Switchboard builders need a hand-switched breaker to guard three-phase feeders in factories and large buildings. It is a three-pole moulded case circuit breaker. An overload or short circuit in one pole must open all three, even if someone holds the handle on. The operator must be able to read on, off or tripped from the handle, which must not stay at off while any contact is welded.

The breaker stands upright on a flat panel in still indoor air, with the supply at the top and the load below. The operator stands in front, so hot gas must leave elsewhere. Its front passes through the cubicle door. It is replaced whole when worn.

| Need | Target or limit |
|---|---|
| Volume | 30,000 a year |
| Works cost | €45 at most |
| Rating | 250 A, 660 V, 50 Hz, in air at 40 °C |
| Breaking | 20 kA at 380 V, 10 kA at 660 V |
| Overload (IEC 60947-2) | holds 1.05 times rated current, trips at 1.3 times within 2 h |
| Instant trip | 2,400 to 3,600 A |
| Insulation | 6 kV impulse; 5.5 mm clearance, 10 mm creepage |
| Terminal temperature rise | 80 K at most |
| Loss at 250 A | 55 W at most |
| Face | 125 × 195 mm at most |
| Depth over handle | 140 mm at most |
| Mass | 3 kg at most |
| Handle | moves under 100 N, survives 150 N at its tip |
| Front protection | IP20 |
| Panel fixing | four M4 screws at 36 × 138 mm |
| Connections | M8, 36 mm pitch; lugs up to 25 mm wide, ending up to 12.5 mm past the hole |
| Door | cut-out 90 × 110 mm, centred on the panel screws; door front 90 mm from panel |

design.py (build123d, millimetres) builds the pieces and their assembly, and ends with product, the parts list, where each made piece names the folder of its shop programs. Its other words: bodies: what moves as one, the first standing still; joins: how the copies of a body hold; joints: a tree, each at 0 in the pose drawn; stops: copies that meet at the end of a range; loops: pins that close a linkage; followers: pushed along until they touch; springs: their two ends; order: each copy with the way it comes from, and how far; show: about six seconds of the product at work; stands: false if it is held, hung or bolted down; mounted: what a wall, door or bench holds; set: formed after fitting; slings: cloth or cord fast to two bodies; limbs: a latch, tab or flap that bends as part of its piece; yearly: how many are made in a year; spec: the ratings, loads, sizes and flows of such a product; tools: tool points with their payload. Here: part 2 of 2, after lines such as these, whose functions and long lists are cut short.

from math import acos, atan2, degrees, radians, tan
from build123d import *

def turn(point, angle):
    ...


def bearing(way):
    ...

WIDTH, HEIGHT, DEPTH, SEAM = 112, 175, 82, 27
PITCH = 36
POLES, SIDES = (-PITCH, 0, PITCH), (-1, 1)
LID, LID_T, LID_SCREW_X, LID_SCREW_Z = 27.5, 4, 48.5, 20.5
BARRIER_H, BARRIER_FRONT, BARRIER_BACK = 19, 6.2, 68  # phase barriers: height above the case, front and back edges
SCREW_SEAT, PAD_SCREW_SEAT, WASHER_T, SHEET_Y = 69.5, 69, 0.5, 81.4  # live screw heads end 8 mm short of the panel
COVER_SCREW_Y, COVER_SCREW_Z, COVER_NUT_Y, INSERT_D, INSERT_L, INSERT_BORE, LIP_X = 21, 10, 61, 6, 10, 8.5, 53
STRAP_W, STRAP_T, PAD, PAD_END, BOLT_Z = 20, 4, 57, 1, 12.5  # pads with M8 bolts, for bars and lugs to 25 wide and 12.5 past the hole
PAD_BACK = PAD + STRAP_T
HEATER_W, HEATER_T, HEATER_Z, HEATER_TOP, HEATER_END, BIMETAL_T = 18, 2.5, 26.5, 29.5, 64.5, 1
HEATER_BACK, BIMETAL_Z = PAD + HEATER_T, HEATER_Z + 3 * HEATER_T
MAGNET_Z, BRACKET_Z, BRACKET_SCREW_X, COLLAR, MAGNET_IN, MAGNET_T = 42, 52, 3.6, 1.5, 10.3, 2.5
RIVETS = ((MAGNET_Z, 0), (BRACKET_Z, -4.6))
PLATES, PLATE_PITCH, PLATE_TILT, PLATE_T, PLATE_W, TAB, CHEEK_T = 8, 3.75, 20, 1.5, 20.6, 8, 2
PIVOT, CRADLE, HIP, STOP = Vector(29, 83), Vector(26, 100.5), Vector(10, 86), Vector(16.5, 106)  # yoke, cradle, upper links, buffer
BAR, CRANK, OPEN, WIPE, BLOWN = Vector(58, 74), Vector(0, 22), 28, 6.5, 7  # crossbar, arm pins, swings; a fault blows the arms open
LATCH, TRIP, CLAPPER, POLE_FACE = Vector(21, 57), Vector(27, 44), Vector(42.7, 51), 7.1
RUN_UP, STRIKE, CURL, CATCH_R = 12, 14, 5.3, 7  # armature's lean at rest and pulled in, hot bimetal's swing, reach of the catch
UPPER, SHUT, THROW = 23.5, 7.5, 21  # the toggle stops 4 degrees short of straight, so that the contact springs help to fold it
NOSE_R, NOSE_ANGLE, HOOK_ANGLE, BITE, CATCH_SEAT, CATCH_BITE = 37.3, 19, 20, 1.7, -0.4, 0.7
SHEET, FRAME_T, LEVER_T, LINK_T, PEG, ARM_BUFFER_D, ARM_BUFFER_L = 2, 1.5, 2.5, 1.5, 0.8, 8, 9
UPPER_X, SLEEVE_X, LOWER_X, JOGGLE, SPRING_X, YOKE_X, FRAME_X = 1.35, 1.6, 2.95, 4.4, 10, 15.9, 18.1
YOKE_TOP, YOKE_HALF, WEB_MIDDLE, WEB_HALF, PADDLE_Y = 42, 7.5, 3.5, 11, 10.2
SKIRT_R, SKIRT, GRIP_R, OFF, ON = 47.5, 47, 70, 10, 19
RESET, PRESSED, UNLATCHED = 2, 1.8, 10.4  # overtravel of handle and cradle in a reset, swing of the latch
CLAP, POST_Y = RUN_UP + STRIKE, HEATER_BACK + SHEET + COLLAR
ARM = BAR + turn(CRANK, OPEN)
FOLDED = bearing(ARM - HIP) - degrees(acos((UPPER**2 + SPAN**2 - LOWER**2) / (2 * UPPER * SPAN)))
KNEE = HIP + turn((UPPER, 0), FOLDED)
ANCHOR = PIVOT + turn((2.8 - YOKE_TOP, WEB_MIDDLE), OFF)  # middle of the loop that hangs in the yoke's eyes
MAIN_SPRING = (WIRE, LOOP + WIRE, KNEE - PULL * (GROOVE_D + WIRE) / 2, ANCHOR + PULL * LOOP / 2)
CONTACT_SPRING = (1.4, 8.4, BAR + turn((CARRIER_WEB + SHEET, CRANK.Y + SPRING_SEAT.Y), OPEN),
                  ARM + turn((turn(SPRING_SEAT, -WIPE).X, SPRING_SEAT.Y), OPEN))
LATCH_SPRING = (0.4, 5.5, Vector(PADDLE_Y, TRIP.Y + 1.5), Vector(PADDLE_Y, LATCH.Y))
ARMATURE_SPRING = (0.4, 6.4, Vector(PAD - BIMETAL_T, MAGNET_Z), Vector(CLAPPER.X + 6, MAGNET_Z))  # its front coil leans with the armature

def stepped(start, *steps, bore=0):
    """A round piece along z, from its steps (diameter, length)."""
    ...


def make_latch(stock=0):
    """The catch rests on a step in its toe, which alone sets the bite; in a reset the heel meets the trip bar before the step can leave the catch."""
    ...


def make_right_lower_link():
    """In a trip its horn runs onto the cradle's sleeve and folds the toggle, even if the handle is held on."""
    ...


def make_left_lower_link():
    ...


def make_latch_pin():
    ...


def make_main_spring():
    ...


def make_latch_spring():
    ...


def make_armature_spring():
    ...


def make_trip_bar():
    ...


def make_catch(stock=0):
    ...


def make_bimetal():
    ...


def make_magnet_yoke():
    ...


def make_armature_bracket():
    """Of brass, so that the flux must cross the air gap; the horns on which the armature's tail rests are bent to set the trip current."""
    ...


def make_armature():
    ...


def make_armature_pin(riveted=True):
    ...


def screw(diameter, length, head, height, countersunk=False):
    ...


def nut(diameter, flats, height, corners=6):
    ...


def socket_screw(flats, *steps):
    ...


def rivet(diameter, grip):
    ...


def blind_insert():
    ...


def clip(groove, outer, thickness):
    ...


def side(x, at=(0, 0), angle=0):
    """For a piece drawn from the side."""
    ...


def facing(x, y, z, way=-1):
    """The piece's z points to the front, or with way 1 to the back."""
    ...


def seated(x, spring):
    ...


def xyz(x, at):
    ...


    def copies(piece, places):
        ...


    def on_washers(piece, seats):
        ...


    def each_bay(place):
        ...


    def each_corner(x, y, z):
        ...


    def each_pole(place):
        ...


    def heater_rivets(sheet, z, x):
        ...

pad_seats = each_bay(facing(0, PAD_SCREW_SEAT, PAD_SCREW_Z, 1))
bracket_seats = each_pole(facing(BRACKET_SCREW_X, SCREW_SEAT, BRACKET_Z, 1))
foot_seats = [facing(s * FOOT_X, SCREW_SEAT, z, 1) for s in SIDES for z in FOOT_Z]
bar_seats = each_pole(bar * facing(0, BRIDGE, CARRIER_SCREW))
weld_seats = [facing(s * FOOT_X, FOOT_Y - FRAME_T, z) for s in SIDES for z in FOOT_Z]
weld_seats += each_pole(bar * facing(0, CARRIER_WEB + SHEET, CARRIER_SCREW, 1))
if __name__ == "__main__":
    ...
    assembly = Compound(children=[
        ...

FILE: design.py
        side(-LOWER_X, KNEE, bearing(ARM - KNEE)) * make_left_lower_link(),  # Left lower link-1
        side(LOWER_X, KNEE, bearing(ARM - KNEE)) * make_right_lower_link(),  # Right lower link-1
        *copies(make_main_spring(), [seated(s * SPRING_X, MAIN_SPRING) * Rot(0, 0, 90) for s in SIDES]),  # Main spring
        side(-LEVER_T / 2) * make_latch(),  # Latch-1
        side(0, LATCH) * make_latch_pin(),  # Latch pin-1
        seated(0, LATCH_SPRING) * make_latch_spring(),  # Latch spring-1
        side(0, TRIP) * make_trip_bar(),  # Trip bar-1
        side(0, TRIP) * facing(0, CATCH_SEAT + LINK_T, 0) * make_catch(),  # Catch-1
        *copies(make_bimetal(), each_pole(side(0))),  # Bimetal
        *copies(make_magnet_yoke(), each_pole(side(0, CLAPPER))),  # Magnet yoke
        *copies(make_armature_bracket(), each_pole(side(0, CLAPPER))),  # Armature bracket
        *copies(make_armature(), each_pole(side(0, CLAPPER, -RUN_UP))),  # Armature
        *copies(make_armature_pin(), each_pole(side(0, CLAPPER))),  # Armature pin
        *copies(make_armature_spring(), each_pole(seated(0, ARMATURE_SPRING))),  # Armature spring
        *heater_rivets(SHEET, *RIVETS[1]),  # Heater rivet
        *heater_rivets(MAGNET_T, *RIVETS[0]),  # Magnet rivet
        Pos(0, TRIP.X, TRIP.Y + CATCH_SEAT + LINK_T) * rivet(2, 4.7),  # Catch rivet-1
        *copies(socket_screw(1.3, (2.5, 8)), each_pole(Location((0, PADDLE_Y, TRIP.Y - 10.8), (180, 0, 0)))),  # Calibration screw
        *copies(nut(2.5, 5, 2), each_pole(Pos(0, PADDLE_Y, BIMETAL_Z + BIMETAL_T + PEG))),  # Lock nut
        *copies(clip(3.2, 7, 0.6), [side(x, ARM) for x in (-PITCH - 7.9, 9.05, PITCH + 7.3)]),  # Clip
        side(FRAME_X + FRAME_T + 0.1, LATCH) * clip(4, 9, 0.7),  # Latch clip-1
        *copies(socket_screw(6, (8, 20), (13, 8)), each_bay(facing(0, PAD - 2, BOLT_Z))),  # Terminal bolt
        *copies(stepped(0, (18, 2), bore=8.4), each_bay(facing(0, PAD, BOLT_Z))),  # Conical washer
        *copies(nut(8, 13, 6.8), each_bay(facing(0, PAD_BACK, BOLT_Z, 1))),  # Terminal nut
        *on_washers(socket_screw(3, (4, 12), (7, 4)), pad_seats),  # Strap screw
        *on_washers(socket_screw(3, (4, 10), (7, 4)), foot_seats + bracket_seats),  # Frame screw
        *on_washers(socket_screw(3, (4, 16), (7, 4)), bar_seats),  # Carrier screw
        *copies(stepped(0, (7, WASHER_T), bore=4.3), bar_seats + foot_seats + bracket_seats + pad_seats),  # Spring washer
        *copies(nut(4, 7, 3.5, corners=4), weld_seats),  # Weld nut
        *copies(screw(4, 45, 8, 3.1), each_corner(PITCH / 2, COVER_SCREW_Y, COVER_SCREW_Z)),  # Cover screw
        *copies(nut(4, 7, 3.2), each_corner(PITCH / 2, COVER_NUT_Y + 3.2, COVER_SCREW_Z)),  # Cover nut
        *copies(screw(4, 10, 7.5, 1.75, countersunk=True), each_corner(LID_SCREW_X, 0.75, LID_SCREW_Z)),  # Terminal cover screw
        *copies(blind_insert(), each_corner(LID_SCREW_X, LID_T, LID_SCREW_Z)),  # Cover insert
    ])


def named(piece, *numbers):
    return [f"{piece}-{n}" for n in numbers]


def put(names, way=None, travel=90, **more):
    return {"put": [names] if isinstance(names, str) else names, **({"from": way, "travel": travel} if way else {}), **more}


def hinge(name, on, at, way, travel=None, **more):
    return {"name": name, "type": "hinge", "on": on, "moves": name, "at": at, "axis": [way, 0, 0], **({"range": travel} if travel else {}), **more}


def spring(copy, x, sizes, start, end):
    return {"copy": copy, "from": [start, xyz(x, sizes[-2])], "to": [end, xyz(x, sizes[-1])]}


FRONT, BACK, LEFT, RIGHT, ABOVE, BELOW = [0, -1, 0], [0, 1, 0], [-1, 0, 0], [1, 0, 0], [0, 0, 1], [0, 0, -1]
LIFT = xyz(0, turn((-1, 0), OPEN))
THREE, FOUR, SIX = range(1, 4), range(1, 5), range(1, 7)
MADE = {
    ("BMC", "#ecd0b4 plastic"): ["Base", "Cover", "Terminal cover", "Arc cover", "Crossbar", "Trip bar"],
    ("bakelite", "black plastic"): ["Handle"],
    ("BMC", "grey plastic"): ["Chute cheek", "Phase barrier"],
    ("vulcanised fibre", "#c9bd92 plastic"): ["Vent screen", "Baffle", "Packer", "Loop guard"],
    ("vulcanised fibre", "#b5a23c plastic"): ["Rear screen"],
    ("polyester film", "#dfe0ea plastic"): ["Back sheet", "Front label", "Side label"],
    ("rubber PU", "#b9772e rubber"): ["Buffer"],
    ("silicone", "#a8452c rubber"): ["Arm buffer"],
    ("copper ETP", "silver"): ["Line strap", "Load strap"],
    ("copper ETP", "copper"): ["Arm blade"],
    ("silver contact AgNi", "silver"): ["Contact tip"],
    ("steel DC01", "zinc steel"): ["Carrier", "Magnet yoke", "Armature"],
    ("brass C260", "brass"): ["Heater", "Armature bracket"],
    ("structural steel S355", "zinc steel"): ["Right frame", "Left frame", "Yoke", "Upper link", "Left lower link", "Right lower link"],
    ("steel DC01", "nickel"): ["Arc plate", "Arc runner"],
    ("case-hardening steel 16MnCr5", "blackened steel"): ["Cradle", "Latch", "Catch", "Knee pin", "Drive pin", "Arm pin", "Latch pin", "Frame pin"],
    ("cold-heading steel C10C", "zinc steel"): ["Stud", "Reset pin", "Link rivet", "Armature pin"],
    ("mild steel S235", "zinc steel"): ["Sleeve"],
    ("bimetal strip steel", "steel"): ["Bimetal"],
    ("spring steel", "spring steel"): ["Main spring", "Contact spring", "Latch spring", "Armature spring"],
}
SET = ["Stud", "Frame pin", "Reset pin", "Link rivet", "Armature pin", "Arc plate"]


def pole_groups(n):
    """What is built aside for pole n: fixed contact, arc chute, and the moving contact with its releases."""
    return [
        {"group": f"fixed contact {n}", "steps": [put(f"Line strap-{n}"), put(f"Contact tip-{n}", FRONT), put(f"Arc runner-{n}", FRONT),
                                                  put(f"Packer-{n}", LEFT), put(f"Loop guard-{n}", BELOW)]},
        {"group": f"chute {n}", "steps": [put(f"Chute cheek-{n}"), put(plates(n), RIGHT), put(f"Chute cheek-{n + 3}", RIGHT)]},
        {"group": f"carrier {n}", "steps": [put(f"Carrier-{n}"), put(f"Weld nut-{n + 4}", xyz(0, turn((1, 0), OPEN)))]},
        {"group": f"pole {n}", "steps": [
            put(f"Arm blade-{n}"), put(f"Arm blade-{n + 3}", LEFT), put(f"Contact tip-{n + 3}", BACK), put(f"Braid-{n}", BACK),
            put(f"Heater-{n}", FRONT), put(f"Load strap-{n}", BELOW), put(f"Magnet yoke-{n}", BACK), put(f"Armature bracket-{n}", BACK),
            put(f"Bimetal-{n}", FRONT), put([f"Heater rivet-{n}", f"Magnet rivet-{n}"], FRONT), put(f"Armature spring-{n}", FRONT),
            put(f"Armature-{n}", path=[[0, -20, 0], [0, 0, 40]]), put(f"Armature pin-{n}", LEFT),
            put(f"Contact spring-{n}", LIFT), put(f"@carrier {n}", LIFT),
            *{1: [put("Arm pin-1", RIGHT), put("Clip-1", FRONT)], 2: [], 3: [put("Arm pin-2", LEFT), put("Clip-3", FRONT)]}[n]]}]


def plates(n):
    return named("Arc plate", *range(PLATES * (n - 1) + 1, PLATES * n + 1))


product = {
    "name": "Three-pole moulded case circuit breaker, 250 A",
    "yearly": 30000,
    "pieces": {
        **{name: {"folder": name.lower().replace(" ", "_"), "material": material, "finish": finish, **({"set": True} if name in SET else {})}
           for (material, finish), names in MADE.items() for name in names},
        "Braid": {"bought": "copper braid 70 mm2 of 0.05 mm wire, two tapes, 14 x 7.5, with pressed ends", "material": "copper",
                  "finish": "copper", "grams": 30},
        "Heater rivet": {"bought": "RIVET 3x5.5", "finish": "copper"},
        "Magnet rivet": {"bought": "RIVET 3x6", "finish": "copper"},
        "Catch rivet": {"bought": "RIVET 2x4.7"},  # semi-tubular, to spare the moulding
        "Calibration screw": {"bought": "ISO4026 M2.5x8"},
        "Lock nut": {"bought": "ISO4032 M2.5"},
        "Clip": {"bought": "DIN6799 3.2"},
        "Latch clip": {"bought": "DIN6799 4"},
        "Terminal bolt": {"bought": "ISO4762 M8x20", "finish": "zinc steel"},
        "Conical washer": {"bought": "conical spring washer DIN 6796, 8.4 x 18 x 2", "material": "spring steel", "finish": "zinc steel"},
        "Terminal nut": {"bought": "ISO4032 M8"},
        "Strap screw": {"bought": "ISO4762 M4x12", "finish": "zinc steel"},
        "Frame screw": {"bought": "ISO4762 M4x10", "finish": "zinc steel"},
        "Carrier screw": {"bought": "ISO4762 M4x16", "finish": "zinc steel"},
        "Spring washer": {"bought": "serrated conical spring washer 4.3 x 7 x 0.5", "material": "spring steel", "finish": "blackened steel"},
        "Weld nut": {"bought": "square weld nut DIN 928 M4", "material": "steel", "finish": "zinc steel",
                     "threads": [{"male": False, "d": 4, "pitch": 0.7, "from": [0, 0, 0], "to": [0, 0, 3.5]}]},
        "Cover screw": {"bought": "ISO7045 M4x45"},
        "Terminal cover screw": {"bought": "cross-recessed countersunk screw DIN 965 M4x10", "material": "steel", "finish": "#5c5642 paint",
                                 "threads": [{"male": True, "d": 4, "pitch": 0.7, "from": [0, 0, -2], "to": [0, 0, -10]}]},
        "Cover nut": {"bought": "ISO4032 M4"},
        "Cover insert": {"bought": "knurled blind insert M4 for moulding in, 6 x 10", "material": "brass", "finish": "brass",
                         "threads": [{"male": False, "d": 4, "pitch": 0.7, "from": [0, 0, 0], "to": [0, 0, 0.5 - INSERT_BORE]}]},
    },
    "bodies": {
        "case": ["Base-1"],
        "handle": ["Handle-1", "Yoke-1", "Reset pin-1"],
        "cradle": ["Cradle-1"],
        "toggle": ["Upper link-1", "Upper link-2", "Link rivet-1", "Knee pin-1"],
        "lower links": ["Left lower link-1", "Right lower link-1"],
        "crossbar": ["Crossbar-1", "Drive pin-1", "Arm pin-1", "Arm pin-2", *named("Carrier", *THREE), *named("Carrier screw", *THREE),
                     *named("Spring washer", *THREE), *named("Weld nut", 5, 6, 7), *named("Clip", *THREE)],
        **{f"arm {n}": [f"Arm blade-{n}", f"Arm blade-{n + 3}", f"Contact tip-{n + 3}"] for n in THREE},
        "latch": ["Latch-1"],
        "trip bar": ["Trip bar-1", "Catch-1", "Catch rivet-1"],
        **{f"armature {n}": [f"Armature-{n}"] for n in THREE},
    },
    "joins": [
        # silver-brazed between resistance electrodes, not soft-soldered
        *[[a, b, "solder"] for n in THREE for a, b in (
            (f"Contact tip-{n}", f"Line strap-{n}"), (f"Arc runner-{n}", f"Line strap-{n}"), (f"Arm blade-{n + 3}", f"Arm blade-{n}"),
            (f"Contact tip-{n + 3}", f"Arm blade-{n}"), (f"Braid-{n}", f"Arm blade-{n}"), (f"Braid-{n}", f"Heater-{n}"),
            (f"Load strap-{n}", f"Heater-{n}"))],
        *[[copy, f"Chute cheek-{k}", "stake"] for n in THREE for copy in plates(n) for k in (n, n + 3)],
        *[[f"Armature pin-{n}", f"Armature bracket-{n}", "stake"] for n in THREE],
        *[[f"Weld nut-{n}", sheet, "weld"] for n, sheet in enumerate(2 * ["Left frame-1"] + 2 * ["Right frame-1"] + named("Carrier", *THREE), 1)],
        *[[pin, "Left frame-1", "stake"] for pin in ("Stud-1", "Stud-2", "Frame pin-1", "Frame pin-2")],
        *[[pin, "Right frame-1", "stake"] for pin in ("Stud-3", "Stud-4", "Frame pin-1", "Frame pin-2")],
        ["Link rivet-1", "Upper link-1", "stake"], ["Link rivet-1", "Upper link-2", "stake"],
        ["Reset pin-1", "Yoke-1", "stake"],
        *[["Cover-1", f"Cover insert-{n}", "overmould"] for n in FOUR],
        *[[f"Arm buffer-{n}", "Arc cover-1", "press"] for n in THREE],
        *[[f"Loop guard-{n}", f"Line strap-{n}", "glue"] for n in THREE],
        ["Back sheet-1", "Base-1", "glue"], ["Side label-1", "Base-1", "glue"], ["Front label-1", "Cover-1", "glue"],
    ],
    "joints": [
        hinge("handle", "case", xyz(0, PIVOT), -1, [-RESET, OFF + ON], after={"cradle": -PRESSED, "crossbar": 0}),
        hinge("cradle", "case", xyz(0, CRADLE), -1, [-PRESSED, THROW], after={"handle": OFF + ON, "armature 2": CLAP, "latch": UNLATCHED, "crossbar": 0}),
        # the overtravel of a reset folds the toggle 2 degrees more
        hinge("toggle", "cradle", xyz(0, HIP), 1, [0, SHUT - FOLDED], after={"handle": OFF + ON, "cradle": 0}),
        hinge("lower links", "toggle", xyz(0, KNEE), 1),
        hinge("crossbar", "case", xyz(0, BAR), -1, [0, OPEN], after={"handle": OFF + ON, "cradle": 0}),
        *[hinge(f"arm {n}", "crossbar", xyz(x, ARM), 1, [0, WIPE + BLOWN]) for n, x in zip(THREE, POLES)],
        hinge("latch", "case", xyz(0, LATCH), 1, [0, UNLATCHED], after={"armature 2": CLAP}),
        hinge("trip bar", "case", xyz(0, TRIP), -1, [0, 15.5]),
        *[hinge(f"armature {n}", "case", xyz(x, CLAPPER), 1, [0, CLAP]) for n, x in zip(THREE, POLES)],
    ],
    "limbs": [{"name": f"bimetal {n}", "of": f"Bimetal-{n}", "box": [[0, BIMETAL_Z - 1, -HEATER_W], [PAD - 5, BIMETAL_Z + 3, HEATER_W]],
               "at": [x, PAD - 5, BIMETAL_Z + BIMETAL_T / 2], "axis": LEFT, "range": [0, CURL], "with": [f"Calibration screw-{n}", f"Lock nut-{n}"]}
              for n, x in zip(THREE, POLES)],
    "loops": [{"between": ["lower links", "crossbar"], "at": xyz(0, ARM), "axis": RIGHT}],
    "stops": [
        {"joint": "handle", "at": OFF + ON, "between": ["Yoke-1", "Sleeve-1"]},
        {"joint": "handle", "at": -RESET, "between": ["Yoke-1", "Stud-2"]},
        {"joint": "cradle", "at": THROW, "between": ["Cradle-1", "Buffer-1"]},
        {"joint": "toggle", "at": 0, "between": ["Arm blade-2", "Arm buffer-2"]},
        {"joint": "toggle", "at": SHUT - FOLDED, "between": ["Upper link-1", "Sleeve-1"]},
        *[{"joint": f"armature {n}", "at": at, "between": [f"Armature-{n}", f"{stop}-{n}"]}
          for n in THREE for at, stop in ((0, "Armature bracket"), (CLAP, "Magnet yoke"))],
    ],
    "followers": [  # after a trip the latch's toe, too, keeps the trip bar turned until the reset
        {"joint": "trip bar", "between": ["Trip bar-1", *named("Armature", *THREE), *named("Calibration screw", *THREE)], "toward": -1},
        *[{"joint": f"arm {n}", "between": [f"Contact tip-{n + 3}", f"Contact tip-{n}"], "toward": -1} for n in THREE],
    ],
    # the braids are woven copper tape that folds as the arms swing, and is never taut
    "slings": [[f"Braid-{n}", "case", f"arm {n}"] for n in THREE],
    "springs": [
        # the main springs' hooks swivel about knee and anchor
        *[spring(f"Main spring-{n}", s * SPRING_X, (KNEE, ANCHOR), "toggle", "handle") for n, s in zip(THREE, SIDES)],
        *[spring(f"Contact spring-{n}", x, CONTACT_SPRING, "crossbar", f"arm {n}") for n, x in zip(THREE, POLES)],
        *[spring(f"Armature spring-{n}", x, ARMATURE_SPRING, "case", f"armature {n}") for n, x in zip(THREE, POLES)],
        spring("Latch spring-1", 0, LATCH_SPRING, "trip bar", "latch"),
    ],
    "order": [
        *[group for n in THREE for group in pole_groups(n)],
        {"group": "left frame", "steps": [put("Left frame-1"), put(named("Weld nut", 1, 2), FRONT), put(["Stud-1", "Stud-2"], RIGHT)]},
        {"group": "right frame", "steps": [put("Right frame-1"), put(named("Weld nut", 3, 4), FRONT), put(["Stud-3", "Stud-4"], LEFT)]},
        {"group": "yoke", "steps": [put("Yoke-1"), put("Reset pin-1", LEFT)]},
        {"group": "trip bar", "steps": [put("Trip bar-1"), put("Catch-1", ABOVE), put("Catch rivet-1", ABOVE)]},
        {"group": "mechanism", "steps": [
            put("Upper link-1"), put(["Link rivet-1", "Knee pin-1"], RIGHT), put("Cradle-1", RIGHT), put("Upper link-2", RIGHT),
            put("Left lower link-1", LEFT), put("Right lower link-1", RIGHT),
            put("Frame pin-1", RIGHT), put("Sleeve-1", LEFT), put("Sleeve-2", RIGHT),
            # the springs' open hooks are threaded through the yoke's eyes, and a jig stretches them until the studs are in
            put("Main spring-1", LEFT), put("Main spring-2", RIGHT), put("@yoke", FRONT),
            put("@left frame", LEFT), put("Frame pin-2", RIGHT), put("Buffer-1", RIGHT), put("@right frame", RIGHT),
            put("@trip bar", FRONT), put("Sleeve-4", FRONT), put("Latch-1", path=[[-6, 0, 0], [0, -60, 0]]), put("Sleeve-3", FRONT),
            put("Latch pin-1", LEFT), put("Latch clip-1", FRONT), put("Latch spring-1", FRONT)]},
        {"group": "works", "steps": [
            put("Crossbar-1"), put("@pole 2", BACK), put(named("Spring washer", *THREE), LIFT, 20), put("Carrier screw-2", LIFT, 20),
            put("@mechanism", FRONT), put("Drive pin-1", LEFT), put("Clip-2", FRONT, 8),
            put("@pole 1", BACK), put("@pole 3", BACK), put(named("Carrier screw", 1, 3), LIFT, 20)]},
        {"group": "cover", "steps": [put(named("Cover insert", *FOUR)), put("Cover-1", BACK)]},
        {"group": "arc cover", "steps": [put("Arc cover-1"), put(named("Arm buffer", *THREE), BACK)]},
        put("Base-1"), put(named("Terminal nut", *SIX), FRONT), put(named("Rear screen", *SIX), FRONT),
        *[put(f"@fixed contact {n}", FRONT) for n in THREE], put("@works", FRONT),
        put(named("Spring washer", *range(4, 17)), BACK), put(named("Strap screw", *SIX) + named("Frame screw", *range(1, 8)), BACK),
        *[put(f"@chute {n}", FRONT) for n in THREE], put(named("Baffle", *THREE), FRONT), put("@arc cover", FRONT),
        put(named("Lock nut", *THREE), FRONT), put(named("Calibration screw", *THREE), BELOW),
        put("Handle-1", xyz(0, turn((-1, 0), OFF))), put("@cover", path=[[0, -90, 0]]),
        put(named("Cover nut", *FOUR), BACK), put(named("Cover screw", *FOUR), FRONT),
        put(named("Conical washer", *SIX), FRONT), put(named("Terminal bolt", *SIX), FRONT), put(named("Vent screen", *SIX), FRONT),
        put(named("Phase barrier", 1, 2), FRONT),
        put(named("Terminal cover", 1, 2), FRONT), put(named("Terminal cover screw", *FOUR), FRONT),
        put("Back sheet-1", BACK), put("Front label-1", FRONT), put("Side label-1", RIGHT),
    ],
    "show": [
        {"move": {"handle": OFF + ON}, "seconds": 1},
        {"move": {"toggle": SHUT - FOLDED, "cradle": 0}, "seconds": 0.4},
        {"move": {"bimetal 2": CURL}, "seconds": 1},
        {"move": {"latch": UNLATCHED}, "seconds": 0.3},
        {"move": {"cradle": THROW, "toggle": 18.25}, "seconds": 0.4},
        {"move": {"handle": 20.6}, "seconds": 0.7},
        {"move": {"handle": 10.8, "cradle": 10, "crossbar": 0}, "seconds": 0.5, "steady": True},
        {"move": {"handle": 0, "cradle": 0, "crossbar": 0}, "seconds": 0.6, "steady": True},
        {"move": {"latch": 0}, "seconds": 0.3},
        {"move": {"bimetal 2": 0}, "seconds": 0.5},
    ],
    "stands": False,
    "mounted": ["Base-1"],
    # 10 kA holds at 660 V, 20 kA at 380 V; IP20 holds for the front, the terminals are bare
    "spec": {"volts": 660, "amps": 250, "hz": 50, "ka": 10, "bil_kv": 6, "watts_lost": 46, "ip": 20, "grams": 2500,
             "size": [WIDTH, None, HEIGHT + BARRIER_H], "hot": {heater: 125 for heater in named("Heater", *THREE)},  # at 250 A in air of 40 C
             "mates": [*[[bolt, "stud M8"] for bolt in named("Terminal bolt", *SIX)], ["Base-1", "panel mount 36 x 138"]],
             "swap": {"pull": FRONT, "grip": "Cover-1", "release": "four M4 panel screws and six terminal bolts", "live": False, "tools": True},
             "loads": [{"joint": "handle", "newtons": 150}]},
}
